**Background**

Small shops and market cafés need a compact cash drawer that stands beside or under the till. The till opens it after each sale. Most of our customers have narrow counters, and many put a printer or a card terminal on top of the drawer.

**Goals**

- Hold US notes (156 x 66 mm) in four compartments and up to 2 kg of coins in five, with coin widths that the shop can change.
- Hold the notes down when the drawer jerks, yet leave both hands free while a compartment is filled.
- Take business cheques (216 x 89 mm) while shut.
- Open by itself by at least 190 mm, fully loaded, on a short 12 V pulse of at most 1 A from the till's six-contact RJ12 socket.
- One key opens it without power, or blocks the till's pulse. Staff can also open an unlocked drawer from a hidden place without key or power.
- Shut with a push of 30 N or less.
- The money compartments lift out, and the drawer comes out for cleaning without tools.

**Constraints**

- Closed size at most 370 wide, 400 deep and 110 mm high, with all that sticks out except key and cable.
- Mass at most 4 kg, empty.
- 100 N on the middle of the top must not bind the drawer.
- It stands loose or is screwed to the counter. Loose, open and loaded, it must not tip by itself.
- 1,000,000 openings, indoors, in dust but not wet.
- 30,000 a year, at a factory cost of 30 dollars or less.
- We assemble in house and have moulding, welding, machining, press and coating shops. Regular suppliers cover castings, extrusions, wire goods, rubber, electrical parts, tube, fasteners and packaging.

## Design

**Money, papers and release under 110 mm**

The notes set the width. Four bays with 70 mm clear make a note tray 288.5 mm across. With running gear and a steel skin the case comes to 330 mm. In depth, the coin tray takes 67 mm and the note tray 179 mm, so the drawer's rear wall stands 264 mm behind its face. Latched with its face 2.5 mm proud, it leaves about 86 mm behind that wall in a 348 mm case, for the release.

The release could go under the drawer and shorten the case. But a small solenoid frame is 24 mm high, and on its plate its top is 40.6 mm above the counter. The drawer's floor has its underside at 27.3 mm. Lifting the drawer by the difference takes the case from 98 to over 111 mm, so the release stays behind.

Cheques enter two slots in the front, 96 x 3.2 mm clear, and pass under the coin tray. A ramp on the note tray leads them into lanes 110 mm wide. The shorter lane runs 222 mm from the front wall to the first screw boss, enough for 216 mm.

The notes also set the travel. I hold them with wire clips that pivot 212 mm behind the panel's face. A raised clip should stand upright in front of the case. At the end of the travel the face is 217.5 mm out, so the pivots are 5.5 mm clear of the rim. The drawer rests 2.5 mm proud when latched, which makes the travel 215 mm. Each clip's spring pulls on a line below the pivots and presses with 4.4 N x 9.3 mm / 82 mm = 0.5 N at the tip. Past about 94 degrees the line crosses the pivots, and the clip stays up.

**Getting a loaded drawer to its stop**

Fully open, the coins sit 194 mm ahead of the front supports, and the rear supports are only 88.5 mm behind those. I allow 15 N for the drawer and its notes, at most 110 mm ahead. The front pair then carries about 98 N, and the rear pair is pushed up with about 63 N.

Plain plastic runners would be cheapest. At a friction of 0.2 those 161 N drag with 32 N, and no spring that a cashier can push shut overcomes that. Telescopic slides would run well, but they are a dear bought pair at this price. I use four equal rollers: two on the case at the mouth, two on arms behind the drawer. The rear pair runs on the base, then under the rails' roofs once the weight overhangs. The roofs are left off behind the front rollers, so the drawer can tilt out.

Each stroke turns a 22 mm roller about three times, or some six million turns out and back in the drawer's life. So each has a 696 ball bearing, with a polyurethane tyre moulded round it. The axles' heads guide the drawer sideways with 0.7 mm of play.

The ejection spring has 1 mm wire, 13 mm mean diameter and 12 coils: 0.39 N/mm. It gives 20 N latched and 8.5 N after 30 mm, so (20 + 8.5) / 2 x 0.03 = 0.43 J. I estimate that rolling takes 0.25 J with full coins. Two hollow rubber buffers on the base's front lip end the travel.

**Holding 20 N, letting go with less than 7**

A bolt pulled straight out by the solenoid would rub on the drawer and in its own guide under the full 20 N: 2 x 0.2 x 20 = 8 N, more than a small solenoid gives a few millimetres from home. Instead a pin behind the drawer turns a rotary catch, and a pawl holds the catch. The pin works 12 mm from the catch's pivot and the tooth about 24 mm. The latch spring's 3.8 N also turns the catch open, at 13 mm, so the pawl sees (20 x 12 + 3.8 x 13) / 24 = 12 N. With friction of 0.2 at 45 mm and the same spring at 15 mm on the pawl, the plunger needs (12 x 0.2 x 45 + 3.8 x 15) / 34 = 4.9 N. A 12 V, 12 W solenoid nominally draws 1 A, the whole allowance, so it must be ordered with at least 12 ohms cold. It should pull about 6.8 N at the 4.1 mm I use. Its coil stands pulses only.

The lock sits in the moving panel and the pawl at the back of the case. A 5 mm rod runs under the trays and ends in a crank between two blades of the pawl. A quarter turn one way pushes the pawl off; the other way blocks it. If someone shuts the drawer with the key turned, the rod gives way on a spring. A tail of the pawl reaches through the base as the hidden lever.

**Sheet, mouldings and small steel**

The 4 kg limit decides the big pieces. The cover unfolds to about 565 x 347 mm, so in 0.8 mm steel it weighs 1.23 kg, and 1.0 mm would add 0.3 kg. I keep 0.8 mm and weld a hat section under the top. Over 328 mm, 100 N gives 8,200 N·mm. The hat alone has about 320 mm⁴ and its crown lies 4.5 mm from the neutral axis: 115 MPa, where DC01 may yield from 140, with a sag near 1 mm and 7.5 mm of air above the drawer. The rear wall takes slams through two rubber bumpers, so it is 1.2 mm with deep cheeks.

A folded steel drawer body would weigh about 0.8 kg; floor and walls in ABS weigh about 0.33 kg. Moulding also gives ledges, bosses and paper lanes in one shot, and 30,000 a year pays for the tools. Drawer, trays and coin dividers are all ABS.

The price decides the finishes and the case. Only what the customer sees (cover, rim, rear wall and panel, with the stiffener) is powder coated. Base, rails, clip bar and striker bracket are stamped from galvanised sheet and need no paint. The cover is folded on a brake instead of drawn as a shell. Catch and pawl come off progressive dies and are case hardened for the tooth, nose and hook. Axles, rivets, striker and ejector are cold headed. Lock, solenoid, bearings, feet, bumpers, cable and screws are catalogue parts.

**Putting it together**

Weld nuts, rails, front rollers and buffers go on the base. The latch is built on its own plate, where it can be tried, and held by three screws from below. The rear wall follows. The drawer gets its striker, rear rollers, rod and panel, then tilts into the rails. The note tray goes in with its clips, the cover slides on from the front, and screws from below hold it and the feet. The coin tray and its dividers go in last.

**Against the brief**

- Notes and coins: met for the notes. The bays are 70 mm wide with 158 mm of flat floor; the four dividers move in 5.5 mm steps. Room for 2 kg of coins isn't shown: with 0.51 litres to the brim, they must lie at 3.9 g/cm³. A real mix is to be tried; if it heaps over, the tray must grow.
- Notes held, hands free: the clip passes centre; its 0.5 N is to be tested against the jerk.
- Cheques: met, with 6 mm to spare in length.
- Opening: 215 mm of travel meets 190 mm. Reaching it loaded on one pulse is to be tested.
- Key: met in layout. The pawl frees the catch after about 3.5 mm at its blades; the crank gives 6.3 mm, or leaves 1.2 mm when locked.
- Hidden lever: to be tested. It sits 82 mm in from the rear edge, in a gap of 10.8 mm under the case, so a case that is screwed or held down may need a thin ruler. It also needs only about 2 N, lighter than I would like. Before release it must become a separate lever with its own spring, reaching to the rear edge.
- Closing push: the spring reaches 21 N and I expect about 24 N with the latch; to be tested.
- Lift-out trays and drawer without tools: met in layout, to be tried on first samples. The note tray has about 56 mm to slide, up to the lock link's pin, and needs 45 mm to clear the case with its screw heads.
- Size: met at 330 x 360 x 98 mm, over lock head and cable bushing, of 370 x 400 x 110 mm.
- Mass: missed. I estimate 4.3 kg. The rear wall alone weighs about 0.4 kg because it takes the slams, and I keep it. A 0.6 mm cover would save 1.23 x 0.2 / 0.8 = 0.31 kg, but also cost about 0.31 x 9.81 x 0.16 = 0.5 N·m of the 1.4 that keep the open drawer from tipping. So the buyer must answer before release: may it weigh 4.3 kg?
- 100 N on top: met by the figures above.
- Tipping: it should stand, with an estimated 1.4 N·m in hand. That is only 6 N on the open panel, so I give the base two keyholes for counter screws. To be tested. A resting hand presses harder than that and could bring a loose drawer down off the counter. So for counters that aren't drilled, two 40 x 40 mm plates of 1.2 mm galvanised sheet go loose in the box, with acrylic foam tape underneath. Each has a clinched M4 x 20 stud with a stop nut, set 12 mm above the counter, that hooks into a keyhole as a screw's head would. Hung there with the tape bared, the plates find their places as the case is set down; then the case comes off and they are pressed home. A hand that leans on the open panel with 100 N pulls on the pair with (100 - 6) x 232 / 286 = 76 N. Their grip under such a hand is to be tested, and they add to the cost. The model doesn't have these plates.
- 1,000,000 openings: to be tested, the tyres' grip on their bearings first.
- Dust: not shown. The plain 696 bearings must become shielded ones of the same size, and the greased latch be tried in dust.
- Cost: not costed; quotes and shop times must be summed against the 30 dollars. Unpainted inner sheet, the folded cover, rollers instead of telescopic slides, and catalogue parts serve it.

Two weak spots remain. The pawl has no counterweight, so a sideways knock of roughly 6 to 7 g may free an unlocked drawer. A counterweight, or a stiffer spring that the solenoid still beats, has to be worked out. And the rear wall's two screws can be reached from below; the keyholes don't stop a thief, who only has to push the case sideways off its counter screws. The base also needs a plain hole for a counter screw driven from inside, which isn't in the model yet.

design.py (build123d, millimetres) builds the pieces and their assembly, and ends with product, the parts list, where each made piece names the folder of its shop programs. Its other words: bodies: what moves as one, the first standing still; joins: how the copies of a body hold; joints: a tree, each at 0 in the pose drawn; after: joints that move first; stops: copies that meet at the end of a range; loops: pins that close a linkage; couples: gears, screws, belts and cables; followers: pushed along until they touch; springs: their two ends; cables: drawn only; order: each copy with the way it comes from, and how far; show: about six seconds of the product at work; along: threaded on before the wire is fixed; carries: the load of its use; yearly: how many are made in a year; spec: the ratings, loads, sizes and flows of such a product; turn: leaves its place by turning; tolerances: datums, sizes and fits that matter, by piece. Part 1 of 2:

FILE: design.py
"""Compact cash drawer: steel case, moulded drawer on rollers, lift-out trays, solenoid latch, three-position lock."""
from math import radians, sqrt, tan

from build123d import *

# Case. y = 0 is the rim's front face.
WIDTH, DEPTH, HEIGHT, SHEET = 330, 348, 88, 0.8
FOOT_H, COVER_R, LIP, SOLE = 10, 2.4, 4, 31
TOP, MID, BASE_Z = FOOT_H + HEIGHT, FOOT_H + HEIGHT / 2, FOOT_H + SHEET
DECK = BASE_Z + SHEET
INSIDE = WIDTH - 2 * SHEET - 0.8
RIM, RIM_FACE, RIM_RISE, WINDOW = (INSIDE, HEIGHT - 2), (317, 75), 2, (313, 66)
COVER_Y = RIM_RISE - SHEET
FEET = [(s * x, y) for x, y in ((142, 14), (138, DEPTH - 14)) for s in (-1, 1)]  # the rear nuts stand clear of the rollers' track
COVER_SCREWS = [(s * 138, y) for y in (70, 270) for s in (-1, 1)]
REAR_T, BACK_SCREWS = 1.2, [(s * 110, DEPTH - 9) for s in (-1, 1)]
M4_HOLE = 5  # coarse, for welded nuts and studs
KEYHOLES = [(s * 112, 300) for s in (-1, 1)]  # for two 4 mm screws in the counter, against tipping
BUSH_AT = (-75, 38)  # x, z of the cable's way out
STOP_X, STOP_Y, STOP_H = 108, 6, 8.5  # the base's front lip ends the travel
BUFFER_L, BUFFER_FRONT, BUFFER_BACK = 56, 2, 10
BUMPER_X, BUMPER_Z, BUMPER_D, BUMPER_L, BUMPER_HOLE = 146, 48, 15, 10, 6  # the drawer shuts on two of them
OPEN = 150

# Running gear
PROUD = 2.5  # the shut panel stands so far out, and its top edge stays under the rim, which holds it down
TRAVEL, OVERTRAVEL, SQUEEZE = 215, 1.5, 3  # from latched to the buffers and to the bumpers, and what a slam takes out of these
RAIL_T, RAIL_X, RAIL_Y, RAIL_L, RAIL_NOTCH = 1.2, 153, 13, 330, 49
ROLLER_D, ROLLER_W, BEARING_D, BEARING_W = 22, 6.4, 15, 5
ROLLING_R = ROLLER_D / 2 - 0.05  # the tyre flattens under the drawer
AXLE_D, AXLE_L, AXLE_THREAD, AXLE_HEAD, AXLE_KEY = 6, 5.5, 11, (8.5, 1.5), (3, 2.5)
AXLE_SEAT, AXLE_RELIEF = AXLE_D + 0.005, (5.8, 0.8)  # ground for a 696 bearing, at the middle of k6; the relief's diameter and width
WASHER_T, SIDE_PLAY = 1, 0.7  # the axles' heads guide the drawer sideways
REAR_ROLLER, ARM_T = (330, DECK + ROLLING_R), 3
ARM_END = DEPTH - REAR_T - BUMPER_L - OVERTRAVEL + PROUD

# Drawer and all that it carries. y = 0 is the panel's face.
DRAFT, WALL, FLOOR_T = 0.6, 2.8, 2.2
FRONT_Y, REAR_Y, SIDE_X = 9, 264, 147.6
KEEL_X = RAIL_X - WASHER_T - AXLE_L - AXLE_HEAD[1] - SIDE_PLAY
FLOOR_Z, LEDGE_Z, LEDGE_T, LEDGE_X, WALL_Z, SEAT_Z = 29.5, 38, 3, 153.5, 82, 80.5
BELLY_Z = FLOOR_Z - FLOOR_T
LOW_Y, LOW_Z = (180, 212), 56  # the walls fall away at the rear, so that the drawer tilts under the rim
FRONT_ROLLER = (RAIL_Y + ROLLER_D / 2, LEDGE_Z - ROLLING_R)
RIB_Y, RIB_PITCH, RIB_TOP = 44, 71, 73
LANE = (24, 136)  # x of the ribs that carry the note tray; cheques slide between them
PANEL, PANEL_Z, PANEL_CORNER, PANEL_EDGE, PANEL_SIDE, PANEL_TOP = (310, 63), MID, 4, 2.4, 6.5, 11.4
SLOT_X, SLOT_Z, SLOT_L, SLOT_W, SLOT_LIP = 81.5, 44.5, 98.5, 5.6, 1.2
LOCK_Z, LOCK_D, LOCK_FLATS, LOCK_L = 39, 16, 13.5, 16
STUD_X, STUD_Z, STUD_L = 137, 50, 20

# Lock link: its cross pin slides in the lock's slotted tail, and a spring holds it to the rear
LINK_D, LINK_Y, LINK_CHAMFER, CRANK, CRANK_Y = 5, 32.5, 0.5, 17.5, 280
LINK_PIN, LINK_PIN_Y, LINK_FLOAT, TAIL_D = (1.5, 12), 35.5, 11, 8
LINK_SEATS = (LOCK_L + 1.6, LINK_PIN_Y - LINK_PIN[0] / 2)
LINK_SPRING = dict(wire=0.6, outer=10, active_coils=5, free_length=23)

# Note tray: four bays 70 wide. It lies over the link and the cheques, which its ramp leads under it
NOTE_PITCH, NOTE_WALL, NOTE_BACK, DIVIDER_Z, KERB_Z = 71.7, 1.7, 2.3, 67.5, 52
NOTE_X, NOTE_Y = 2 * NOTE_PITCH + NOTE_WALL / 2, (81.8, REAR_Y - WALL - 0.6)
NOTE_SEAT, NOTE_FLOOR, RAMP_Z, RAMP_L = 42.2, 44, 49.5, 18

# Coin tray
TRAY_X, TRAY_Y, TRAY_Z, TRAY_DEPTH, TRAY_WALL, SCOOP = 144.9, (14.2, 81.1), 83, 34.5, 1.6, 20
TRAY_RIM = (147.5, 11.7, 83)
GROOVES, GROOVE_PITCH, GROOVE_W, GROOVE_DEPTH = 41, 5.5, 4.2, 1.2
COIN_PITCH = 10 * GROOVE_PITCH
GATE_ROOM = 0.7  # between a divider's lower edge and the groove's floor

# Note clips and their bar
WIRE, CLIP_W, LOOP_W = 2.2, 43, 13.5
BAR_T, CURL_R = 1.5, 1.5  # each clip's spring takes up the play in its knuckles
PIVOT = (212, WALL_Z - BAR_T - CURL_R)  # y, z
CLIP_TIP, CLIP_KNEE, CLIP_LOOP = (130, NOTE_FLOOR + WIRE / 2), (140, 55.5), (187, 61)
CLIP_XS = [(i - 1.5) * NOTE_PITCH for i in range(4)]
BAR_SCREW_Z = 73
HOOK_Y, HOOK_ANGLE, HOOK_AT = 13.5, 55, 11.5  # the spring's tab
CLIP_SPRING = dict(wire=0.7, outer=5, active_coils=31, free_length=24.5)

# Latch, greased, sized as latched
PLATE_T, STANDOFF, COLLAR_H = 2, 3, 1.2
LEVER_R = 1.5 * PLATE_T  # inside the bends of catch and pawl
PLATE_Z = DECK + STANDOFF
LATCH_Z = PLATE_Z + PLATE_T
CATCH_AT, CATCH_RIM, CATCH_ROOT, CATCH_BACK, CATCH_TURN = Vector(41, 300), 26, 23, 6.4, 45
STRIKER_AT, STRIKER_D, STRIKER_L = CATCH_AT + (12, 0), 6, 12
STRIKER_COLLAR, STRIKER_TAIL, STRIKER_SET = (10, 1.5), 5, (7.5, 1.2)
BRACKET_T, LUG_R = 2.5, 9
BRACKET_AT = STRIKER_AT + (0, PROUD, BELLY_Z - BRACKET_T)  # on the drawer
BRACKET_XS, BRACKET_YS = [STRIKER_AT.X + s * 12 for s in (-1, 1)], (238, 254)  # its screws
PAWL_AT, PAWL_REST, PAWL_LIFT = Vector(-2, 334), 3.7, 7  # degrees: on the catch's rim, and with the plunger home
KEY_THROW, LOCK_GAP = 6.3, 1.2  # the crank lifts the pawl's blade 2.8 further than it must
RIVET_D, RIVET_TAIL, RIVET_HEAD, RIVET_PLAY, RIVET_SET = 6, 4, (10, 1.8), 0.3, (6, 1)
STOP_AT = CATCH_AT + Vector(-17, CATCH_BACK + RIVET_D / 2).rotate(Axis.Z, -CATCH_TURN)
SOLENOID_HOLES, PLUNGER_H, PLUNGER_EYE, EAR_ARM, EAR_HOLE = 20, 13.1, 31.3, 34, 3.6
PIN_AT = Vector(-PAWL_AT.X - 0.25, -EAR_ARM)  # on the pawl; the pin pulls on the side of its hole
SOLENOID_AT = PAWL_AT + (PIN_AT.rotate(Axis.Z, -PAWL_LIFT).X - PLUNGER_EYE, -EAR_ARM)
FORK_Y, TAIL_Y, HOOK_H = 275, 266, 7
EJECTOR_X, EJECTOR_D, EJECTOR_HEAD, EJECTOR_STROKE, GUIDES = 80, 8, (16, 2.5), 30, (285, 308)
EJECTOR_Y = REAR_Y - PROUD - EJECTOR_STROKE
PLATE_SCREWS = [(-62, 280), (-30, 322), (EJECTOR_X, sum(GUIDES) / 2)]
EJECTION_SPRING = dict(wire=1, outer=14, active_coils=12, free_length=73)
LATCH_SPRING = dict(wire=0.5, outer=5, active_coils=44, free_length=31)

FLARE = 2 * tan(radians(45 / 2))  # what a pressed slope gains in width through the sheet
UP, DOWN = (Align.CENTER, Align.CENTER, Align.MIN), (Align.CENTER, Align.CENTER, Align.MAX)
ALONG_X, ALONG_Y = Rot(0, 90, 0), Rot(-90, 0, 0)


# Features that several pieces share

def edge(x, y, heading):
    """Where a bend starts on a sheet's underside; the sheet runs on along the heading."""
    return Location((x, y, 0), (0, 0, heading - 90))


def past_bend(t, r, angle=90):
    """From the start of a bend to the start of its leg."""
    centre = t + r if angle > 0 else -r
    return Pos(0, 0, centre) * Rot(angle, 0, 0) * Pos(0, 0, -centre)


def flange(width, leg, t, r, angle=90, neck=0, corner=0, hole=None):
    """A neck, a bend and a leg, with a hole (diameter, way along the leg)."""
    with BuildPart() as part:
        with BuildSketch(Plane.XZ):
            Rectangle(width, t, align=(Align.CENTER, Align.MIN))
        revolve(axis=Axis((0, 0, t + r), (1, 0, 0)) if angle > 0 else Axis((0, 0, -r), (-1, 0, 0)), revolution_arc=abs(angle))
        if neck:
            Box(width, neck, t, align=(Align.CENTER, Align.MAX, Align.MIN))
        if leg:
            with BuildSketch(Plane(past_bend(t, r, angle))) as outline:
                Rectangle(width, leg, align=(Align.CENTER, Align.MIN))
                if corner:
                    fillet(outline.vertices().group_by(Axis.Y)[-1], corner)
                if hole:
                    with Locations((0, hole[1])):
                        Circle(hole[0] / 2, mode=Mode.SUBTRACT)
            extrude(amount=t)
    return part.part


def block(x, y, z, draft=DRAFT):
    """A moulded block over the spans x and y that narrows from z[0] to z[1]."""
    with BuildPart() as part:
        with BuildSketch():
            Rectangle(x[1] - x[0], y[1] - y[0])
        extrude(amount=abs(z[1] - z[0]), taper=draft)
    return Location((sum(x) / 2, sum(y) / 2, z[0]), (0 if z[1] > z[0] else 180, 0, 0)) * part.part


def across(*corners):
    """A side view (y, z) drawn right across the drawer."""
    with BuildPart() as part:
        with BuildSketch(Plane.YZ):
            Polygon(*corners, align=None)
        extrude(amount=WIDTH / 2, both=True)
    return part.part


def about(middle, width):
    return middle - width / 2, middle + width / 2


def flatted(diameter, flats):
    with BuildSketch() as hole:
        Circle(diameter / 2)
        Rectangle(diameter, flats, mode=Mode.INTERSECT)
    return hole.sketch


# Case

def make_cover():
    """Lies on its top, with the lips' face at y = 0."""
    length, neck = DEPTH - COVER_Y, 0.4
    start, half, side = 2 * SHEET + neck, WIDTH / 2 - COVER_R - SHEET, HEIGHT - COVER_R - 3 * SHEET
    root = edge(half, 0, 0)
    wall = root * past_bend(SHEET, COVER_R)  # on the side, -x runs to the rear
    sole = wall * Pos(-(start + length) / 2, side)
    with BuildPart() as cover:
        with Locations((0, start)):
            Box(half, length - start, SHEET, align=(Align.MIN,) * 3)
        with Locations(root * Pos(-(start + length) / 2, 0)):  # stops behind the lips, so that the brake's punch passes them
            add(flange(length - start, 0, SHEET, COVER_R))
        with Locations(wall * Pos(-start, 0)):
            Box(length - start, side, SHEET, align=(Align.MAX, Align.MIN, Align.MIN))
        with Locations(sole):
            add(flange(length - start, SOLE, SHEET, SHEET, corner=3))  # under the base
        with Locations(wall * edge(-2 * SHEET, side / 2 + 0.6, 0)):
            add(flange(side - 1.2, LIP - 2 * SHEET, SHEET, SHEET, neck=neck, corner=0.5))
        with Locations(*[(x, y - COVER_Y, HEIGHT) for x, y in FEET + COVER_SCREWS if x > 0]):
            Cylinder(M4_HOLE / 2, 4 * SHEET, mode=Mode.SUBTRACT)
        mirror(about=Plane.YZ)
        with Locations(edge(0, 2 * SHEET, 270)):  # a relief slit at each end
            add(flange(2 * (half - SHEET), LIP - 2 * SHEET, SHEET, SHEET, neck=neck, corner=0.5))
    return cover.part


STIFFENER_L, STIFFENER_H, JIG_HOLE = 318, 7.7, 4


def make_stiffener():
    """A hat section under the cover, for what is stood on it. Lies on its crown."""
    crown, side = 10, STIFFENER_H - 4 * SHEET
    with BuildPart() as hat:
        with BuildSketch():
            Rectangle(STIFFENER_L, crown)
            with GridLocations(STIFFENER_L - 40, 0, 2, 1):
                Circle(JIG_HOLE / 2, mode=Mode.SUBTRACT)
        extrude(amount=SHEET)
        for root in (edge(0, crown / 2, 90), edge(0, -crown / 2, 270)):
            with Locations(root):
                add(flange(STIFFENER_L, side, SHEET, SHEET))
            with Locations(root * past_bend(SHEET, SHEET) * Pos(0, side)):
                add(flange(STIFFENER_L, 9, SHEET, SHEET, -90, corner=2))
    return hat.part


def rim_form(inset):
    """The rim's front, or its back one thickness in, as a solid: a flat edge round a raised frame."""
    foot = 2 * RIM_RISE - FLARE * inset
    with BuildPart() as form:
        with Locations((0, 0, -5)):
            Box(RIM[0] + 20, RIM[1] + 20, 5 + SHEET - inset, align=UP)
        with BuildSketch(Plane.XY.offset(SHEET - inset)):
            RectangleRounded(RIM_FACE[0] + foot, RIM_FACE[1] + foot, 2 + foot / 2)
        extrude(amount=RIM_RISE, taper=45)
    return form.part


def make_rim():
    with BuildPart() as rim:
        with BuildSketch():
            RectangleRounded(*RIM, 3)
            RectangleRounded(*WINDOW, 3, mode=Mode.SUBTRACT)
        extrude(amount=RIM_RISE + SHEET)
        add(rim_form(0), mode=Mode.INTERSECT)
        add(rim_form(SHEET), mode=Mode.SUBTRACT)
    return rim.part


PAD_D, TAIL_SLOT = 10, (22, 7)


def make_base():
    start = STOP_Y + 2 * SHEET
    with BuildPart() as base:
        with BuildSketch() as plate:
            with Locations((0, start)):
                Rectangle(INSIDE, DEPTH - start, align=(Align.CENTER, Align.MIN))
            fillet(plate.vertices().group_by(Axis.Y)[-1], 3)
            with Locations((-1.5, TAIL_Y)):  # for the emergency lever
                RectangleRounded(*TAIL_SLOT, 1, mode=Mode.SUBTRACT)
            with Locations(*KEYHOLES):  # they run sideways, across the drawer's blows
                SlotCenterPoint((-5, 0), (0, 0), 4.5, mode=Mode.SUBTRACT)
                Circle(5, mode=Mode.SUBTRACT)
        extrude(amount=SHEET)
        with Locations(edge(0, start, 270)):
            add(flange(INSIDE, STOP_H - 2 * SHEET, SHEET, SHEET, corner=3))
        with Locations(*PLATE_SCREWS):  # embossed pads carry the latch
            for z, mode in ((SHEET, Mode.ADD), (0, Mode.SUBTRACT)):
                with Locations((0, 0, z)):
                    Cone(PAD_D / 2 + STANDOFF, PAD_D / 2, STANDOFF, align=UP, mode=mode)
            Cylinder(1.7, STANDOFF + SHEET, align=UP, mode=Mode.SUBTRACT)
        with Locations(*FEET, *COVER_SCREWS, *BACK_SCREWS):
            Cylinder(M4_HOLE / 2, SHEET, align=UP, mode=Mode.SUBTRACT)
    return base.part


def make_rear_wall():
    """Lies on its outer face, with the lower edge at y = 0. Its cheeks stand between the rails' feet and the cover, so that it can't tip either way."""
    height, bend, cheek = TOP - SHEET - 0.4 - DECK, 2 * REAR_T, 50
    foot, side = edge(0, bend, 270), edge(INSIDE / 2 - bend, height / 2, 0)
    with BuildPart() as wall:
        with BuildSketch():
            with Locations((0, height / 2)):
                Rectangle(INSIDE / 2 - bend, height - 2 * bend, align=(Align.MIN, Align.CENTER))
            with Locations((BUMPER_X, BUMPER_Z - DECK)):
                Circle(BUMPER_HOLE / 2, mode=Mode.SUBTRACT)
        extrude(amount=REAR_T)
        with Locations(side):
            add(flange(height - 2 * bend, cheek, REAR_T, REAR_T, corner=3))
        with Locations(side * past_bend(REAR_T, REAR_T) * Pos(bend - height / 2, cheek - 13)):  # reaches up into the cover's corner
            Box(2.6, 16, REAR_T, align=UP)
        mirror(about=Plane.YZ)
        for root, width, leg in ((foot, 262, 14), (edge(0, height - bend, 90), INSIDE - 10, 10)):
            with Locations(root):
                add(flange(width, leg, REAR_T, REAR_T, corner=3))
        with Locations(*[foot * past_bend(REAR_T, REAR_T) * Pos(x, DEPTH - y - bend) for x, y in BACK_SCREWS]):
            Cylinder(M4_HOLE / 2, REAR_T, align=UP, mode=Mode.SUBTRACT)
        with BuildSketch(), Locations((BUSH_AT[0], BUSH_AT[1] - DECK)):
            add(flatted(8, 7.3))  # the strain relief bushing's standard hole
        extrude(amount=REAR_T, mode=Mode.SUBTRACT)
    return wall.part


def make_rail(hand):
    """A Z that forms a channel with the base; lies on its web's inner face. The rear roller lifts out where the roof is left off, behind the front one."""
    roof, end = ROLLER_D + 0.6, 4
    with BuildPart() as rail:
        with BuildSketch() as web:
            with Locations((0, 2 * RAIL_T)):
                Rectangle(RAIL_L, roof - 3 * RAIL_T - 0.5, align=(Align.CENTER, Align.MIN))
            fillet(web.vertices().group_by(Axis.Y)[-1], 2)
            with Locations((0, FRONT_ROLLER[1] - DECK)), GridLocations(RAIL_L - ROLLER_D, 0, 2, 1):  # for the axle and for the welding jig
                Circle(2.1, mode=Mode.SUBTRACT)
        extrude(amount=RAIL_T)
        with Locations(edge(0, 2 * RAIL_T, 270)):
            add(flange(RAIL_L, INSIDE / 2 - RAIL_X - 2 * RAIL_T, RAIL_T, RAIL_T, corner=2))
        with Locations(edge(hand * (RAIL_NOTCH - end) / 2, roof - RAIL_T, 90)):
            add(flange(RAIL_L - RAIL_NOTCH - end, 6, RAIL_T, RAIL_T, -90, neck=0.5, corner=2))
    return rail.part


def make_left_rail():
    return make_rail(-1)


def make_right_rail():
    return make_rail(1)


BUFFER_GRIP, BUFFER_FACE = 0.2, SHEET + BUFFER_BACK  # it grips the base's lip by so much a side
BUFFER_SECTION = [(-BUFFER_FRONT, -5.5), (BUFFER_GRIP, -5.5), (BUFFER_GRIP, 0), (SHEET - BUFFER_GRIP, 0), (SHEET - BUFFER_GRIP, -5.5), (SHEET + 2, -7.5),
                  (BUFFER_FACE - 2.5, -7.5), (BUFFER_FACE, -5), (BUFFER_FACE, -1), (BUFFER_FACE - 2.5, 1.5), (-BUFFER_FRONT, 1.5)]
HOLLOW_AT, HOLLOW_D = (SHEET + BUFFER_BACK / 2, -3), 6


def make_buffer():
    """Hollow, so that it brakes the drawer over 6 mm."""
    with BuildPart() as buffer:
        with BuildSketch(Plane.YZ):
            Polygon(*BUFFER_SECTION, align=None)
            with Locations(HOLLOW_AT):
                Circle(HOLLOW_D / 2, mode=Mode.SUBTRACT)
        extrude(amount=BUFFER_L / 2, both=True)
    return buffer.part


def make_roller():
    """A tyre that is moulded round a ball bearing, with a lip on each side."""
    with BuildPart() as roller, Locations((0, 0, BEARING_W / 2)):
        Cylinder(ROLLER_D / 2, ROLLER_W)
        fillet(roller.edges().filter_by(GeomType.CIRCLE), 0.5)
        Cylinder(BEARING_D / 2 - 0.7, ROLLER_W, mode=Mode.SUBTRACT)
        Cylinder(BEARING_D / 2, BEARING_W, mode=Mode.SUBTRACT)
    return roller.part


def make_axle():
    with BuildPart() as axle:
        Cylinder(2, AXLE_THREAD, align=DOWN)
        Cylinder(AXLE_SEAT / 2, AXLE_L - AXLE_RELIEF[1], align=UP)
        with Locations((0, 0, AXLE_L)):
            Cylinder(AXLE_RELIEF[0] / 2, AXLE_RELIEF[1], align=DOWN)
            Cylinder(AXLE_HEAD[0] / 2, AXLE_HEAD[1], align=UP)
        with BuildSketch(Plane.XY.offset(AXLE_L + AXLE_HEAD[1])):
            RegularPolygon(AXLE_KEY[0] / 2, 6, major_radius=False)
        extrude(amount=-AXLE_KEY[1], mode=Mode.SUBTRACT)
    return axle.part


# Drawer

def lean(z, start=LEDGE_Z):
    """How far the draft has moved a wall at that height."""
    return abs(z - start) * tan(radians(DRAFT))


LOCK_HOLE, LINK_HOLE, BRACKET_SCREW = LOCK_D + 1, LINK_D + 0.3, (3.5, 13)
BAR_SCREWS = [Pos(x, NOTE_Y[1] - lean(BAR_SCREW_Z - 3, RAMP_Z), BAR_SCREW_Z) * ALONG_Y for x in (CLIP_XS[0], CLIP_XS[-1])]

def make_drawer():
    brim, rear_in, front_in = PANEL_Z + PANEL[1] / 2 - SHEET, REAR_Y - WALL, FRONT_Y + WALL
    spread = lean(brim)
    room, ledge_top, arm_z = (front_in - spread, rear_in + spread), LEDGE_Z + LEDGE_T, REAR_ROLLER[1] - 6
    lug_y, lug_z, pin_y = STOP_Y + BUFFER_FACE + TRAVEL + PROUD, 15, LINK_PIN_Y + LINK_PIN[0] / 2
    with BuildPart() as side:  # one side's roller arm, stop lug, ledge and ribs
        add(block((KEEL_X - ARM_T, KEEL_X), (REAR_Y - 2, ARM_END), (LEDGE_Z, arm_z)))
        add(across((REAR_Y - 3, BELLY_Z), (REAR_Y, BELLY_Z), (REAR_ROLLER[0] - 10, arm_z), (REAR_Y - 3, 0)), mode=Mode.SUBTRACT)
        add(block((SIDE_X - WALL, SIDE_X), (REAR_Y - 2, ARM_END - 1), (LEDGE_Z, LOW_Z)))
        add(block(about(BUMPER_X, BUMPER_D), (ARM_END - ARM_T, ARM_END), (LEDGE_Z, LOW_Z)))  # meets the bumper
        with BuildSketch(Plane.XY.offset(LEDGE_Z)):  # a web braces the arm
            Polygon((KEEL_X - 22, REAR_Y - 1), (KEEL_X, REAR_Y - 1), (KEEL_X, ARM_END - 8), align=None)
        extrude(amount=FLOOR_T, taper=DRAFT)
        with Locations((STOP_X, 0)), GridLocations(15, 0, 4, 1):  # the lug's ribs run to the rear wall, and ride over the buffer on the way in
            add(block(about(0, 1.8), (lug_y + 1, REAR_Y - 1), (BELLY_Z, lug_z)) - across((lug_y + 2, lug_z), (REAR_Y - 1, BELLY_Z - 1), (REAR_Y, lug_z)))
        add(block(about(STOP_X, BUFFER_L - 6), (lug_y - 0.1, lug_y + 2.3), (BELLY_Z, lug_z)))
        add(block((KEEL_X - ARM_T, LEDGE_X), (FRONT_Y, ARM_END), (LEDGE_Z, ledge_top)))
        for i in range(4):
            for z, reach, thick in ((ledge_top, LEDGE_X - 0.3, 1.9), (RIB_TOP, SIDE_X - 0.6, 1.2)):
                with BuildSketch(Plane.XY.offset(z)), Locations((reach, RIB_Y + i * RIB_PITCH)):
                    Rectangle(reach - SIDE_X + 1.5, thick, align=(Align.MAX, Align.CENTER))
            loft()
        with Locations(Pos(KEEL_X, *REAR_ROLLER) * ALONG_X):
            Cylinder(2.1, 10, mode=Mode.SUBTRACT)
    with BuildPart() as drawer:
        add(block((-SIDE_X, SIDE_X), (FRONT_Y, REAR_Y), (LEDGE_Z, WALL_Z)))
        add(across((0, SEAT_Z), (85, SEAT_Z), (99, WALL_Z), (0, WALL_Z)), mode=Mode.SUBTRACT)  # seat of the coin tray
        add(block((-152, 152), (FRONT_Y, front_in), (LEDGE_Z, brim)))
        add(block((-KEEL_X, KEEL_X), (FRONT_Y, REAR_Y), (LEDGE_Z, BELLY_Z)))
        add([side.part, side.part.mirror(Plane.YZ)])
        for x, z in ((SIDE_X - WALL + spread, ledge_top), (KEEL_X - WALL + spread + 0.3, FLOOR_Z)):
            add(block((-x, x), room, (brim, z)), mode=Mode.SUBTRACT)
        add(across((LOW_Y[0], WALL_Z), (LOW_Y[1], LOW_Z), (DEPTH, LOW_Z), (DEPTH, WALL_Z)), mode=Mode.SUBTRACT)
        add([block(about(s * x, 1.6), (30, REAR_Y - 1.5), (FLOOR_Z, NOTE_SEAT)) for x in LANE for s in (-1, 1)])
        add(block((-LANE[0], LANE[0]), (pin_y, pin_y + 1.8), (FLOOR_Z, LOCK_Z + 2)))  # stops the link's pin
        add(block(about(0, TAIL_D + 1), about(pin_y, 8), (NOTE_SEAT, LOCK_Z - TAIL_D / 2 - 0.4)), mode=Mode.SUBTRACT)
        for x in BRACKET_XS:  # the striker bracket's bosses, tied to the rear wall
            add(block(about(x, 1.8), (BRACKET_YS[0], REAR_Y - 1.5), (FLOOR_Z, LOCK_Z)))
            with Locations(*[(x, y, BELLY_Z) for y in BRACKET_YS]):
                Cone(3.7, 3.5, BRACKET_SCREW[1], align=UP)
                Cone(0.41 * BRACKET_SCREW[0], 0.38 * BRACKET_SCREW[0], BRACKET_SCREW[1], align=UP, mode=Mode.SUBTRACT)
        with BuildSketch(Plane.XZ.offset(-FRONT_Y - 1)):  # the panel bears on four ribs and two bosses
            with Locations(*[(s * x, 56) for x in (22, STUD_X) for s in (-1, 1)]):
                Rectangle(2, 44)
            with Locations((-STUD_X, STUD_Z), (STUD_X, STUD_Z)):
                Circle(5.5)
        extrude(amount=FRONT_Y + 1 - SHEET, taper=1)
        with Locations(*[Location((x, SHEET, STUD_Z), (90, 0, 0)) for x in (-STUD_X, STUD_X)]):
            Cylinder(3.4, 1.5, align=DOWN, mode=Mode.SUBTRACT)
            Cone(M4_HOLE / 2, M4_HOLE / 2 + 0.2, 12, align=DOWN, mode=Mode.SUBTRACT)
        with Locations((0, FRONT_Y, SLOT_Z)), GridLocations(2 * SLOT_X, 0, 2, 1):
            Box(SLOT_L, 2 * WALL + 1, 8, mode=Mode.SUBTRACT)  # lets the papers in
        for y, d in ((FRONT_Y, LOCK_HOLE), (REAR_Y, LINK_HOLE)):
            with Locations(Pos(0, y, LOCK_Z) * ALONG_Y):
                Cylinder(d / 2, 2 * WALL + 1, mode=Mode.SUBTRACT)
    return drawer.part


def make_note_tray():
    """With the coin tray out, it slides forward from under the rim and lifts out with its clips."""
    (front, rear), top = NOTE_Y, WALL_Z - BAR_T
    spread = lean(top, NOTE_FLOOR)
    ramp = across((front, RAMP_Z), (front, NOTE_SEAT), (front + RAMP_L, NOTE_SEAT))
    kerb = across((front + 5, top), (front + 5, DIVIDER_Z), (front + 15, KERB_Z), (LOW_Y[0], KERB_Z), (LOW_Y[0] + 15, top)).split(Plane.YZ.offset(NOTE_X - 5))
    with BuildPart() as bays:
        with GridLocations(NOTE_PITCH, 0, 4, 1):
            add(block(about(0, NOTE_PITCH - NOTE_WALL + 2 * spread), (front + NOTE_WALL - spread, rear - NOTE_BACK + spread), (top, NOTE_FLOOR)))
        add(Pos(0, 0, NOTE_FLOOR - NOTE_SEAT) * ramp, mode=Mode.SUBTRACT)
    with BuildPart() as tray:
        add([block((-NOTE_X, NOTE_X), NOTE_Y, (RAMP_Z, z)) for z in (top, NOTE_SEAT)])
        add([ramp, bays.part, kerb, kerb.mirror(Plane.YZ)], mode=Mode.SUBTRACT)
        add(across((front, DIVIDER_Z), (141, DIVIDER_Z), (158, top), (front, top)), mode=Mode.SUBTRACT)
        with Locations(*BAR_SCREWS):
            Cylinder(1.7, 2 * NOTE_BACK + 1, mode=Mode.SUBTRACT)
    return tray.part


SLOTS = [(s * SLOT_X, SLOT_Z - PANEL_Z) for s in (-1, 1)]


def panel_form(inset, depth):
    """The panel's outside, or its inside one thickness in, as a solid whose face looks along +z."""
    with BuildPart() as form:
        with BuildSketch(Plane.XY.offset(-depth)):
            RectangleRounded(PANEL[0] - 2 * inset, PANEL[1] - 2 * inset, PANEL_CORNER - inset)
        extrude(amount=depth - inset)
        fillet(form.edges().group_by(Axis.Z)[-1], PANEL_EDGE - inset)
        for at in SLOTS:  # the slots' edges are turned in
            with BuildSketch(Plane.XY.offset(-inset)), Locations(at):
                SlotOverall(SLOT_L + FLARE * inset, SLOT_W + FLARE * inset)
            extrude(amount=-SLOT_LIP, taper=45, mode=Mode.SUBTRACT)
    return form.part


def panel_holes():
    with BuildSketch() as holes:
        with Locations(*SLOTS):
            SlotOverall(SLOT_L - 2 * SLOT_LIP, SLOT_W - 2 * SLOT_LIP)
        with Locations((0, LOCK_Z - PANEL_Z)):
            add(flatted(LOCK_D + 0.2, LOCK_FLATS + 0.2))  # a 16 mm cam lock's standard hole
    return holes.sketch


def make_front_panel():
    with BuildPart() as panel:
        add(panel_form(0, PANEL_SIDE))
        add(panel_form(SHEET, PANEL_SIDE), mode=Mode.SUBTRACT)
        with Locations((0, PANEL[1] / 2, -PANEL_SIDE)):  # the top edge runs on over the drawer's front wall
            Box(PANEL[0] - 2 * PANEL_CORNER, SHEET, PANEL_TOP - PANEL_SIDE, align=(Align.CENTER, Align.MAX, Align.MAX))
        extrude(panel_holes(), amount=PANEL_SIDE, both=True, mode=Mode.SUBTRACT)
    return panel.part


def trough(inset):
    """The coin tray's outside, or a face so far inside it, with the scoop at the front."""
    with BuildPart() as part:
        add(block((inset - TRAY_X, TRAY_X - inset), (TRAY_Y[0] + inset, TRAY_Y[1] - inset), (0, inset - TRAY_DEPTH), 1))
        for end, radius in ((0, SCOOP), (-1, 4)):
            fillet(part.faces().sort_by(Axis.Z)[0].edges().filter_by(Axis.X).sort_by(Axis.Y)[end], radius - inset)
    return part.part


def make_coin_tray():
    with BuildPart() as grooves:
        with GridLocations(GROOVE_PITCH, 0, GROOVES, 1):
            add(block(about(0, GROOVE_W), TRAY_Y, (0, -TRAY_DEPTH)))
        add(trough(TRAY_WALL), mode=Mode.INTERSECT)
    with BuildPart() as backing:  # keeps the wall even behind the grooves; a rib at each end centres the tray
        add(block(about(0, GROOVES * GROOVE_PITCH + TRAY_WALL), (0, TRAY_RIM[2]), (0, -TRAY_DEPTH)))
        add(block(about(0, WIDTH), about(sum(TRAY_Y) / 2, TRAY_WALL), (0, -TRAY_DEPTH)))
        add(trough(0), mode=Mode.INTERSECT)
    with BuildPart() as tray:
        with BuildSketch(), Locations((0, TRAY_RIM[1])):
            RectangleRounded(2 * TRAY_RIM[0], TRAY_RIM[2] - TRAY_RIM[1], 1.5, align=(Align.CENTER, Align.MIN))
        extrude(amount=SEAT_Z - TRAY_Z)
        add([trough(GROOVE_DEPTH), backing.part])
        add(trough(TRAY_WALL + GROOVE_DEPTH), mode=Mode.SUBTRACT)
        add(grooves.part, mode=Mode.SUBTRACT)
    return tray.part


def make_coin_divider():
    play = 0.2
    with BuildPart() as divider:
        Box(2, 2 * TRAY_Y[1], TRAY_DEPTH, align=DOWN)
        with Locations(*[(0, y) for y in TRAY_Y]):  # thick ends fill the grooves
            Box(3.4, 2 * (TRAY_WALL + GROOVE_DEPTH + 0.6), TRAY_DEPTH - SCOOP, align=DOWN)
        add(Pos(0, 0, -play) * trough(TRAY_WALL + play), mode=Mode.INTERSECT)
        split(bisect_by=Plane.XY.offset(TRAY_WALL - TRAY_DEPTH + GATE_ROOM))  # it stands on its round corners, clear of the gate's vestige
    return divider.part


BAR_TAB = NOTE_Y[1] - NOTE_BACK + lean(BAR_SCREW_Z - 8, NOTE_FLOOR) - PIVOT[0] - 2 * BAR_T
BAR_NUTS = [edge(x, BAR_TAB, 90) * past_bend(BAR_T, BAR_T) * Pos(0, WALL_Z - BAR_SCREW_Z - 2 * BAR_T) for x in (CLIP_XS[0], CLIP_XS[-1])]


def make_clip_bar():
    """Lies on its top, with the pivots at y = 0."""
    lip_y, neck = WIRE / 2 + 2 * BAR_T, 0.6
    front = lip_y + neck
    with BuildPart() as bar:
        with BuildSketch():
            with Locations((0, front)):
                RectangleRounded(2 * NOTE_X - 0.5, BAR_TAB - front - neck, 1, align=(Align.CENTER, Align.MIN))
            with Locations(*[(x, 0) for x in CLIP_XS]):
                RectangleRounded(13, 2 * (HOOK_Y + 1), 1, mode=Mode.SUBTRACT)
        extrude(amount=BAR_T)
        with Locations(*[edge(x + s * (CLIP_W / 2 + 7), 0, 270) for x in CLIP_XS for s in (-1, 1)]):
            add(flange(9, 0, BAR_T, CURL_R, 270, neck=front))
        with Locations(*[edge(x + s * (CLIP_W / 2 - 3.5), lip_y, 270) for x in CLIP_XS for s in (-1, 1)]):  # a raised clip leans on the roots of these lips
            add(flange(9, 2, BAR_T, BAR_T, -100, neck=neck, corner=0.8))
        with Locations(*[edge(x, HOOK_Y, 270) for x in CLIP_XS]):
            add(flange(6, HOOK_AT + 2.5, BAR_T, BAR_T, HOOK_ANGLE, neck=1, corner=2, hole=(2, HOOK_AT)))
        with Locations(*[edge(x, BAR_TAB, 90) for x in (CLIP_XS[0], CLIP_XS[-1])]):
            add(flange(56, 13, BAR_T, BAR_T, neck=neck, corner=3))
        with Locations(*BAR_NUTS):
            Cylinder(2.1, BAR_T, align=UP, mode=Mode.SUBTRACT)  # an M3 clinch nut's standard hole
    return bar.part


def clip_path():
    """Pivot, leg, toe, riser, knee and loop, and back again on the other side; the pivots lie on the x axis."""
    half = [(CLIP_W / 2 + 11.5, *PIVOT), (CLIP_W / 2, *PIVOT), (CLIP_W / 2, *CLIP_TIP), (LOOP_W / 2, *CLIP_TIP), (LOOP_W / 2, *CLIP_KNEE), (LOOP_W / 2, *CLIP_LOOP)]
    points = [(s * x, y - PIVOT[0], z - PIVOT[1]) for s, run in ((1, half), (-1, half[::-1])) for x, y, z in run]
    radii = [2.5, 4, 4, 8, 5]
    return FilletPolyline(*points, radius=radii + radii[::-1])


def wire_piece(path, diameter):
    with BuildPart() as piece:
        with BuildSketch(Plane(path @ 0, z_dir=path % 0)):
            Circle(diameter / 2)
        sweep(path=path)
    return piece.part


def make_note_clip():
    return wire_piece(clip_path(), WIRE)


def link_path():
    return FilletPolyline((0, LINK_Y, 0), (0, CRANK_Y, 0), (0, CRANK_Y, -CRANK), radius=LINK_D + 0.5)


def make_lock_link():
    rod = wire_piece(link_path(), LINK_D)
    with BuildPart() as link:
        add(rod)
        chamfer(link.faces().filter_by(GeomType.PLANE).edges(), LINK_CHAMFER)
        with Locations((0, LINK_PIN_Y)):
            Cylinder(LINK_PIN[0] / 2, 2 * LINK_D, mode=Mode.SUBTRACT)
    return link.part


def make_striker_bracket():
    """Screwed under the drawer's floor. Its round end swings the catch shut."""
    half, front, wall = BRACKET_XS[1] - BRACKET_AT.X + 7, BRACKET_YS[0] - 7 - BRACKET_AT.Y, REAR_Y - BRACKET_AT.Y
    with BuildPart() as bracket:
        with BuildSketch() as outline:
            Polygon((0, front), (half, front), (half, wall), (LUG_R, wall + 12), (LUG_R, 0), (0, 0), align=None)
            mirror(about=Plane.YZ)
            fillet(outline.vertices().filter_by(lambda v: v.Y < -1), 4)
            Circle(LUG_R)
            Circle(STRIKER_TAIL / 2 + 0.05, mode=Mode.SUBTRACT)
            with Locations(*[(x - BRACKET_AT.X, y - BRACKET_AT.Y) for x in BRACKET_XS for y in BRACKET_YS]):
                Circle(1.9, mode=Mode.SUBTRACT)
        extrude(amount=BRACKET_T)
    return bracket.part


def make_striker(tail=None):
    """As set, or with the plain tail that it has before. Its collar bears on z = 0."""
    with BuildPart() as striker:
        Cylinder(STRIKER_D / 2, STRIKER_L, align=UP)
        Cylinder(STRIKER_COLLAR[0] / 2, STRIKER_COLLAR[1], align=UP)
        Cylinder(STRIKER_TAIL / 2, tail or BRACKET_T, align=DOWN)
        if not tail:
            with Locations((0, 0, -BRACKET_T)):
                Cylinder(STRIKER_SET[0] / 2, STRIKER_SET[1], align=DOWN)
    return striker.part


# Latch

SOLENOID_SCREWS = [SOLENOID_AT + (s * SOLENOID_HOLES / 2, 0) for s in (-1, 1)]
RIVETS = [CATCH_AT, PAWL_AT, STOP_AT]
CATCH_EAR, PAWL_EAR = edge(-8, -13, 0), edge(-5, -13, 180)


def make_latch_plate():
    bend, front = 2 * PLATE_T, TAIL_Y + 5
    post = LEDGE_Z - PLATE_Z - bend
    with BuildPart() as plate:
        with BuildSketch():
            with Locations((-70, front)):
                RectangleRounded(134, PAWL_AT.Y + 8 - front, 3, align=(Align.MIN, Align.MIN))
            with Locations((EJECTOR_X + 12, sum(GUIDES) / 2)):
                Rectangle(32, GUIDES[1] - GUIDES[0] - 2 * bend - 2, align=(Align.MAX, Align.CENTER))
            with Locations((STRIKER_AT.X, front)):  # centres the striker, and with it the crank between the pawl's blades
                SlotOverall(2 * (STRIKER_AT.Y + STRIKER_D / 2 + OVERTRAVEL + SQUEEZE + 0.5 - front), STRIKER_D + 0.6, rotation=90, mode=Mode.SUBTRACT)
                Trapezoid(STRIKER_D + 6, 12, 75, align=(Align.CENTER, Align.MIN), mode=Mode.SUBTRACT)
            for places, d in ((RIVETS, RIVET_TAIL + 0.1), (SOLENOID_SCREWS, 3.6)):  # the solenoid is set in its holes
                with Locations(*places):
                    Circle(d / 2, mode=Mode.SUBTRACT)
        extrude(amount=PLATE_T)
        with Locations(*PLATE_SCREWS):  # extruded and tapped M3
            Cylinder((3 + PLATE_T) / 2, PLATE_T + COLLAR_H, align=UP)
            Cylinder(1.5, PLATE_T + COLLAR_H, align=UP, mode=Mode.SUBTRACT)
        with Locations(edge(EJECTOR_X, GUIDES[0] + bend, 270), edge(EJECTOR_X, GUIDES[1] - bend, 90)):
            add(flange(24, post + 9, PLATE_T, PLATE_T, neck=1, corner=4, hole=(EJECTOR_D + 0.3, post)))
    return plate.part


def spring_ear():
    return flange(6.4, HOOK_H, PLATE_T, LEVER_R, neck=2.5, corner=2, hole=(2, HOOK_H - 3.3))


def make_catch():
    tip, root, heel = (Vector(r, 0).rotate(Axis.Z, a) for r, a in ((CATCH_RIM, 195.6), (CATCH_ROOT, 194.3), (CATCH_RIM, 250)))
    back, finger = (-sqrt(CATCH_ROOT ** 2 - CATCH_BACK ** 2), CATCH_BACK), LUG_R + 0.4 - LEVER_R
    with BuildPart() as catch:
        with BuildSketch() as outline:
            with BuildLine():
                Polyline(heel, (heel.X, -7.5), (15, -7.5), (15, 0), (19.5, 0), (19.5, CATCH_BACK), back)
                RadiusArc(back, root, -CATCH_ROOT)
                Line(root, tip)  # the tooth faces the pawl's pivot
                RadiusArc(tip, heel, -CATCH_RIM)
            make_face()
            with Locations((19.5, 0.4)):  # the mouth
                SlotOverall(24, STRIKER_D + 1, mode=Mode.SUBTRACT)
            fillet([v for v in outline.vertices() if v.X > -10 and v.Y < -3 and abs(v.X - 11) > 1], 1)
            Circle((RIVET_D + RIVET_PLAY) / 2, mode=Mode.SUBTRACT)
        extrude(amount=PLATE_T)
        with Locations(CATCH_EAR):
            add(spring_ear())
        with Locations(edge(14.5, finger, 90)):  # the striker's bracket meets this finger and swings the catch shut
            add(flange(10, BELLY_Z + 2 - LATCH_Z - PLATE_T - LEVER_R, PLATE_T, LEVER_R, corner=2))
    return catch.part


def make_pawl():
    bend, blade = PLATE_T + LEVER_R, 8
    fork = FORK_Y + blade / 2 - PAWL_AT.Y
    middle = LEVER_R + PLATE_T / 2  # from the start of a bend to the middle of its leg
    nose, tail = ((16.8, -41.4), (20.5, -39.6)), TAIL_Y - PAWL_AT.Y + middle
    with BuildPart() as pawl:
        with BuildSketch():
            with BuildLine():
                FilletPolyline((-4, 0), (-4, -17.5), (8.2, -17.5), (8.2, -39.5), (-6, -39.5), (-6, tail + 0.5), (15, tail + 0.5), (15, -50), *nose,
                               (17.5, -33), (17.5, -17), (5.8, 3.9), radius=[0.8, 1, 1, 1, 0.3, 1, 5, 0.8, 0.3, 5, 5])
                Line((5.8, 3.9), (-4, 0))
            make_face()
            Circle(7)
            Circle((RIVET_D + RIVET_PLAY) / 2, mode=Mode.SUBTRACT)
        extrude(amount=PLATE_T)
        with Locations(PAWL_EAR):
            add(spring_ear())
        with Locations(Location((-PAWL_AT.X, -EAR_ARM, 0), (0, 0, PAWL_LIFT / 2)) * edge(0, -middle, 90)):  # lies square in the plunger's slot at half stroke
            add(flange(EAR_HOLE + 2 * PLATE_T, PLUNGER_H - bend + 4, PLATE_T, LEVER_R, neck=3, corner=2, hole=(EAR_HOLE, PLUNGER_H - bend)))
        # The crank pushes the left blade to open, and blocks the right one to lock. If the drawer is shut
        # with the key turned, the crank meets a blade's edge and gives way on its spring until the blade is clear.
        with Locations(edge(KEY_THROW - CRANK + LEVER_R - PAWL_AT.X, fork, 180), edge(CRANK + LOCK_GAP - LEVER_R - PAWL_AT.X, fork, 0)):
            add(flange(blade, LOCK_Z + 3.5 - LATCH_Z - bend, PLATE_T, LEVER_R, neck=3.5, corner=0.8))
        with Locations(edge(4, tail, 270)):  # emergency lever, through the base
            add(flange(10, LATCH_Z - LEVER_R - 4, PLATE_T, LEVER_R, -90, neck=1, corner=3))
    return pawl.part


def make_rivet(tail=None):
    """As set, or with the plain tail that it has before."""
    with BuildPart() as rivet:
        Cylinder(RIVET_D / 2, PLATE_T + RIVET_PLAY, align=UP)
        with Locations((0, 0, PLATE_T + RIVET_PLAY)):
            Cylinder(RIVET_HEAD[0] / 2, RIVET_HEAD[1], align=UP)
        Cylinder(RIVET_TAIL / 2, tail or PLATE_T, align=DOWN)
        if not tail:
            with Locations((0, 0, -PLATE_T)):
                Cylinder(RIVET_SET[0] / 2, RIVET_SET[1], align=DOWN)
    return rivet.part


EJECTOR_GROOVE = (7, GUIDES[1] - EJECTOR_Y, 0.95)  # diameter, place and width for a DIN 6799 clip
EJECTOR_L = EJECTOR_GROOVE[1] + 3

def make_ejector():
    diameter, at, width = EJECTOR_GROOVE
    with BuildPart() as ejector:
        Cylinder(EJECTOR_HEAD[0] / 2, EJECTOR_HEAD[1], align=UP)
        Cylinder(EJECTOR_D / 2, EJECTOR_L, align=UP)
        with Locations((0, 0, at)):
            Cylinder(EJECTOR_D, width, align=UP, mode=Mode.SUBTRACT)
            Cylinder(diameter / 2, width, align=UP)
    return ejector.part


def coil_spring(sizes, length):
    with BuildPart() as spring:
        Cylinder(sizes["outer"] / 2, length, align=UP)
        Cylinder(sizes["outer"] / 2 - sizes["wire"], length, align=UP, mode=Mode.SUBTRACT)
    return spring.part


OUT = Pos(0, -OPEN, 0)
CATCH = Location(CATCH_AT + (0, 0, LATCH_Z), (0, 0, -CATCH_TURN))
PAWL = Location(PAWL_AT + (0, 0, LATCH_Z), (0, 0, -PAWL_REST))
BAR = OUT * Location((0, PIVOT[0], WALL_Z), (0, 180, 0))
SOLENOID = Pos(SOLENOID_AT + (0, 0, LATCH_Z))
EYE = (PAWL * Pos(PIN_AT + (0, 0, PLUNGER_H))).position
PLUNGER_OUT = EYE.X - SOLENOID_AT.X - PLUNGER_EYE
LATCH_HOOKS = [(body * ear * past_bend(PLATE_T, LEVER_R) * Pos(0, HOOK_H - 3.3, PLATE_T)).position for body, ear in ((CATCH, CATCH_EAR), (PAWL, PAWL_EAR))]
CLIP_HOOKS = [(BAR * edge(0, HOOK_Y, 270) * past_bend(BAR_T, BAR_T, HOOK_ANGLE) * Pos(0, HOOK_AT, BAR_T / 2)).position, Vector(0, CLIP_LOOP[0] - OPEN, CLIP_LOOP[1])]
LATCH_SPRING_ENDS, CLIP_SPRING_ENDS = (0.6, 2), (2.4, 0.3)  # from the hooks' seats to the coil


def between(hooks, ends):
    """Place and length of a coil between two hooks."""
    way = hooks[1] - hooks[0]
    return Plane(hooks[0] + way.normalized() * ends[0], z_dir=way).location, round(way.length - sum(ends), 1)


def make_latch_spring():
    return coil_spring(LATCH_SPRING, between(LATCH_HOOKS, LATCH_SPRING_ENDS)[1])


def make_clip_spring():
    return coil_spring(CLIP_SPRING, between(CLIP_HOOKS, CLIP_SPRING_ENDS)[1])


def make_link_spring():
    return coil_spring(LINK_SPRING, LINK_SEATS[1] - LINK_SEATS[0])


def make_ejection_spring():
    return coil_spring(EJECTION_SPRING, GUIDES[0] - EJECTOR_Y - EJECTOR_HEAD[1])


# Bought parts

def make_screw(d, length):
    """Pan head, with a cross recess."""
    head, height = {3: (5.6, 2.4), 3.5: (6.6, 2.9), 4: (8, 3.1)}[d]
    with BuildPart() as screw:
        Cylinder(head / 2, height, align=UP)
        fillet(screw.edges().group_by(Axis.Z)[-1], height / 2)
        Cylinder(d / 2, length, align=DOWN)
        with Locations((0, 0, height)), PolarLocations(0, 2, angular_range=180):
            Box(d, d / 5, height / 2, align=DOWN, mode=Mode.SUBTRACT)
    return screw.part


def make_nut(across_flats, bore, height):
    with BuildPart() as nut:
        with BuildSketch():
            RegularPolygon(across_flats / 2, 6, major_radius=False)
            Circle(bore / 2, mode=Mode.SUBTRACT)
        extrude(amount=height)
    return nut.part


def make_ring(outside, bore, height):
    """A washer, or one ring of a ball bearing."""
    with BuildPart() as ring:
        Cylinder(outside / 2, height, align=UP)
        Cylinder(bore / 2, height, align=UP, mode=Mode.SUBTRACT)
    return ring.part


def make_inner_ring():
    return make_ring(8.9, AXLE_D, BEARING_W)


def make_outer_ring():
    return make_ring(BEARING_D, 9.1, BEARING_W)


def make_bumper():
    with BuildPart() as bumper:
        Cylinder(BUMPER_D / 2, BUMPER_L, align=UP)
        fillet(bumper.edges().group_by(Axis.Z)[-1], 1)
        Cylinder(BUMPER_HOLE / 2, REAR_T, align=DOWN)
        with Locations((0, 0, -REAR_T)):
            Cone(BUMPER_HOLE / 2 - 0.8, BUMPER_HOLE / 2 + 1, 2.5, align=DOWN)
    return bumper.part


def make_weld_nut():
    with BuildPart() as nut:
        Box(7, 7, 3.5, align=UP)
        Cylinder(2, 3.5, align=UP, mode=Mode.SUBTRACT)
    return nut.part


def make_clinch_nut():
    with BuildPart() as nut:
        Cylinder(3.15, 1.5, align=UP)
        Cylinder(2.1, 0.9, align=DOWN)
        Cylinder(1.5, 4, mode=Mode.SUBTRACT)
    return nut.part


def make_weld_stud():
    with BuildPart() as stud:
        Cylinder(2.75, 1, align=UP)
        Cylinder(2, STUD_L, align=UP)
    return stud.part


def make_spring_pin(d, length):
    with BuildPart() as pin:
        Cylinder(d / 2, length)
        Cylinder(0.3 * d, length, mode=Mode.SUBTRACT)
        Box(0.12 * d, d, length, align=(Align.CENTER, Align.MAX, Align.CENTER), mode=Mode.SUBTRACT)
    return pin.part


def make_e_clip():
    with BuildPart() as clip:
        with BuildSketch():
            Circle(7)
            Circle(EJECTOR_GROOVE[0] / 2, mode=Mode.SUBTRACT)
            Rectangle(7, 5.8, align=(Align.MIN, Align.CENTER), mode=Mode.SUBTRACT)
        extrude(amount=0.9)
    return clip.part


FOOT_SEAT = 2.8


def make_foot_washer():
    with BuildPart() as washer, Locations((0, 0, -FOOT_SEAT)):
        Cylinder(5.3, 1, align=UP)
        Cylinder(2.15, 1, align=UP, mode=Mode.SUBTRACT)
    return washer.part


def make_foot():
    with BuildPart() as foot:
        Cone(8.5, 10, FOOT_H, align=DOWN)
        fillet(foot.edges().group_by(Axis.Z)[0], 1.1)
        with Locations(Location((0, 0, -FOOT_H), (180, 0, 0))):
            CounterBoreHole(2.15, 4.5, FOOT_H - FOOT_SEAT)
        add(make_foot_washer(), mode=Mode.SUBTRACT)
    return foot.part


LOCK_HEAD, PLUG_D = (20, 4.5), 12


def make_lock_barrel():
    with BuildPart() as barrel:
        Cylinder(LOCK_HEAD[0] / 2, LOCK_HEAD[1], align=UP)
        fillet(barrel.edges().group_by(Axis.Z)[-1], 2.5)
        extrude(flatted(LOCK_D, LOCK_FLATS), amount=-LOCK_L)
        Cylinder(PLUG_D / 2 + 0.05, 3 * LOCK_L, mode=Mode.SUBTRACT)
    return barrel.part


def make_lock_plug():
    with BuildPart() as plug:
        with Locations((0, 0, LOCK_HEAD[1])):
            Cylinder(PLUG_D / 2, LOCK_HEAD[1] + LOCK_L + 0.1, align=DOWN)
            with Locations((0, 2), (0.6, 0), (0, -2)):  # keyway; the keys are packed apart
                Box(1.6, 3, LOCK_L, align=DOWN, mode=Mode.SUBTRACT)
        with Locations((0, 0, -LOCK_L - 0.1)):  # stop plate and the slotted tail, which pulls off the link with the panel
            Cylinder(6.8, LINK_SEATS[0] - LOCK_L - 0.1, align=DOWN)
            Cylinder(TAIL_D / 2, LINK_PIN_Y + 4 - LOCK_L, align=DOWN)
        with Locations((0, 0, LINK_FLOAT - LINK_Y)):
            Cylinder(LINK_D / 2 + 0.1, 2 * LINK_FLOAT, align=DOWN, mode=Mode.SUBTRACT)
            Box(LINK_PIN[0] + 0.2, TAIL_D, 2 * LINK_FLOAT, align=DOWN, mode=Mode.SUBTRACT)
    return plug.part


SOLENOID_SIZE, SOLENOID_T, PLUNGER_D = (39, 28, 24), 1.6, 10
ON_PLUNGER = Pos(0, 0, PLUNGER_H) * ALONG_X
LEADS = [Vector(x, 20, 22) for x in (16.4, 14.4)]


def make_solenoid_frame():
    length, width, height = SOLENOID_SIZE
    with BuildPart() as frame:
        Box(length, width, height, align=UP)
        with Locations((0, 0, SOLENOID_T)):
            Box(length - 2 * SOLENOID_T, width, height, align=UP, mode=Mode.SUBTRACT)
        with GridLocations(SOLENOID_HOLES, 0, 2, 1):
            Cylinder(1.5, SOLENOID_T, align=UP, mode=Mode.SUBTRACT)
        with Locations(ON_PLUNGER * Pos(0, 0, -length / 2)):
            Cylinder(PLUNGER_D / 2, 0.3 * length, align=UP)  # the fixed core
            Cylinder(1.6, length, mode=Mode.SUBTRACT)
        with Locations(ON_PLUNGER):
            Cylinder(PLUNGER_D / 2 + 0.1, length, align=UP, mode=Mode.SUBTRACT)
    return frame.part


def make_solenoid_coil():
    length = SOLENOID_SIZE[0] - 2 * SOLENOID_T
    with BuildPart() as coil:
        with Locations(ON_PLUNGER):
            Cylinder(10.5, length)
            with Locations((0, 0, 0.5 - length / 2), (0, 0, length / 2 - 0.5)):
                Box(21.8, 27.5, 1)
            Cylinder(PLUNGER_D / 2 + 0.1, length, mode=Mode.SUBTRACT)
        with Locations(*[Pos(lead) * ALONG_Y for lead in LEADS]):
            Cylinder(0.6, 16, align=DOWN)
    return coil.part


def make_solenoid_plunger():
    with BuildPart() as plunger:
        with Locations(ON_PLUNGER * Pos(0, 0, -0.2 * SOLENOID_SIZE[0])):
            Cylinder(PLUNGER_D / 2, 43.3, align=UP)
            Cylinder(1.5, 22.7, align=DOWN)
        with Locations((PLUNGER_EYE + 0.2, 0, PLUNGER_H)):
            Box(8, 3, PLUNGER_D, mode=Mode.SUBTRACT)
        with Locations(Pos(PLUNGER_EYE, 0, PLUNGER_H) * ALONG_Y):
            Cylinder(1.5, PLUNGER_D, mode=Mode.SUBTRACT)
    return plunger.part


def make_bushing():
    with BuildPart() as bushing:
        with Locations((0, 0, -REAR_T - 0.1)):
            Cone(3.1, 4.5, 6.3, align=DOWN)
        Cylinder(3.9, REAR_T + 0.1, align=DOWN)
        Box(10, 7.1, 20, mode=Mode.INTERSECT)
        extrude(flatted(11, 9.7), amount=4.8)
        with BuildSketch():
            SlotOverall(5, 2.6)
        extrude(amount=8, both=True, mode=Mode.SUBTRACT)
    return bushing.part


def make_plug():
    """RJ12 (6P6C): 9.65 wide, 6.6 high, contacts at 1.02."""
    with BuildPart() as plug:
        Box(9.65, 12.5, 6.6, align=(Align.CENTER, Align.MIN, Align.MIN))
        with BuildSketch(Plane.YZ):
            Polygon((12.5, 6.6), (12.5, 7.4), (1, 9.4), (1, 8.6), (11, 6.6), align=None)
        extrude(amount=1.6, both=True)
        with Locations((0, 11, 0)), GridLocations(1.02, 0, 6, 1):
            Box(0.5, 3, 0.6, align=UP, mode=Mode.SUBTRACT)
    return plug.part


FROM_BELOW, FACING = Rot(180, 0, 0), Rot(90, 0, 0)
PLUG_AT = Vector(-50, 410, 0)
SIDES = (-1, 1)
ARM_LEAN = lean(REAR_ROLLER[1] + 6)
MOUNTS = [Location((s * RAIL_X, *FRONT_ROLLER), (0, -90 * s, 0)) for s in SIDES] + [OUT * Location((s * (KEEL_X - ARM_LEAN), *REAR_ROLLER), (0, 90 * s, 0)) for s in SIDES]
AXLES = [mount * Pos(0, 0, WASHER_T) for mount in MOUNTS]
BEARINGS = [axle * Pos(0, 0, AXLE_L - BEARING_W) for axle in AXLES]
NUT_SEATS = [mount * Pos(0, 0, -grip) * FROM_BELOW for mount, grip in zip(MOUNTS, [RAIL_T] * 2 + [ARM_T - 2 * ARM_LEAN] * 2)]
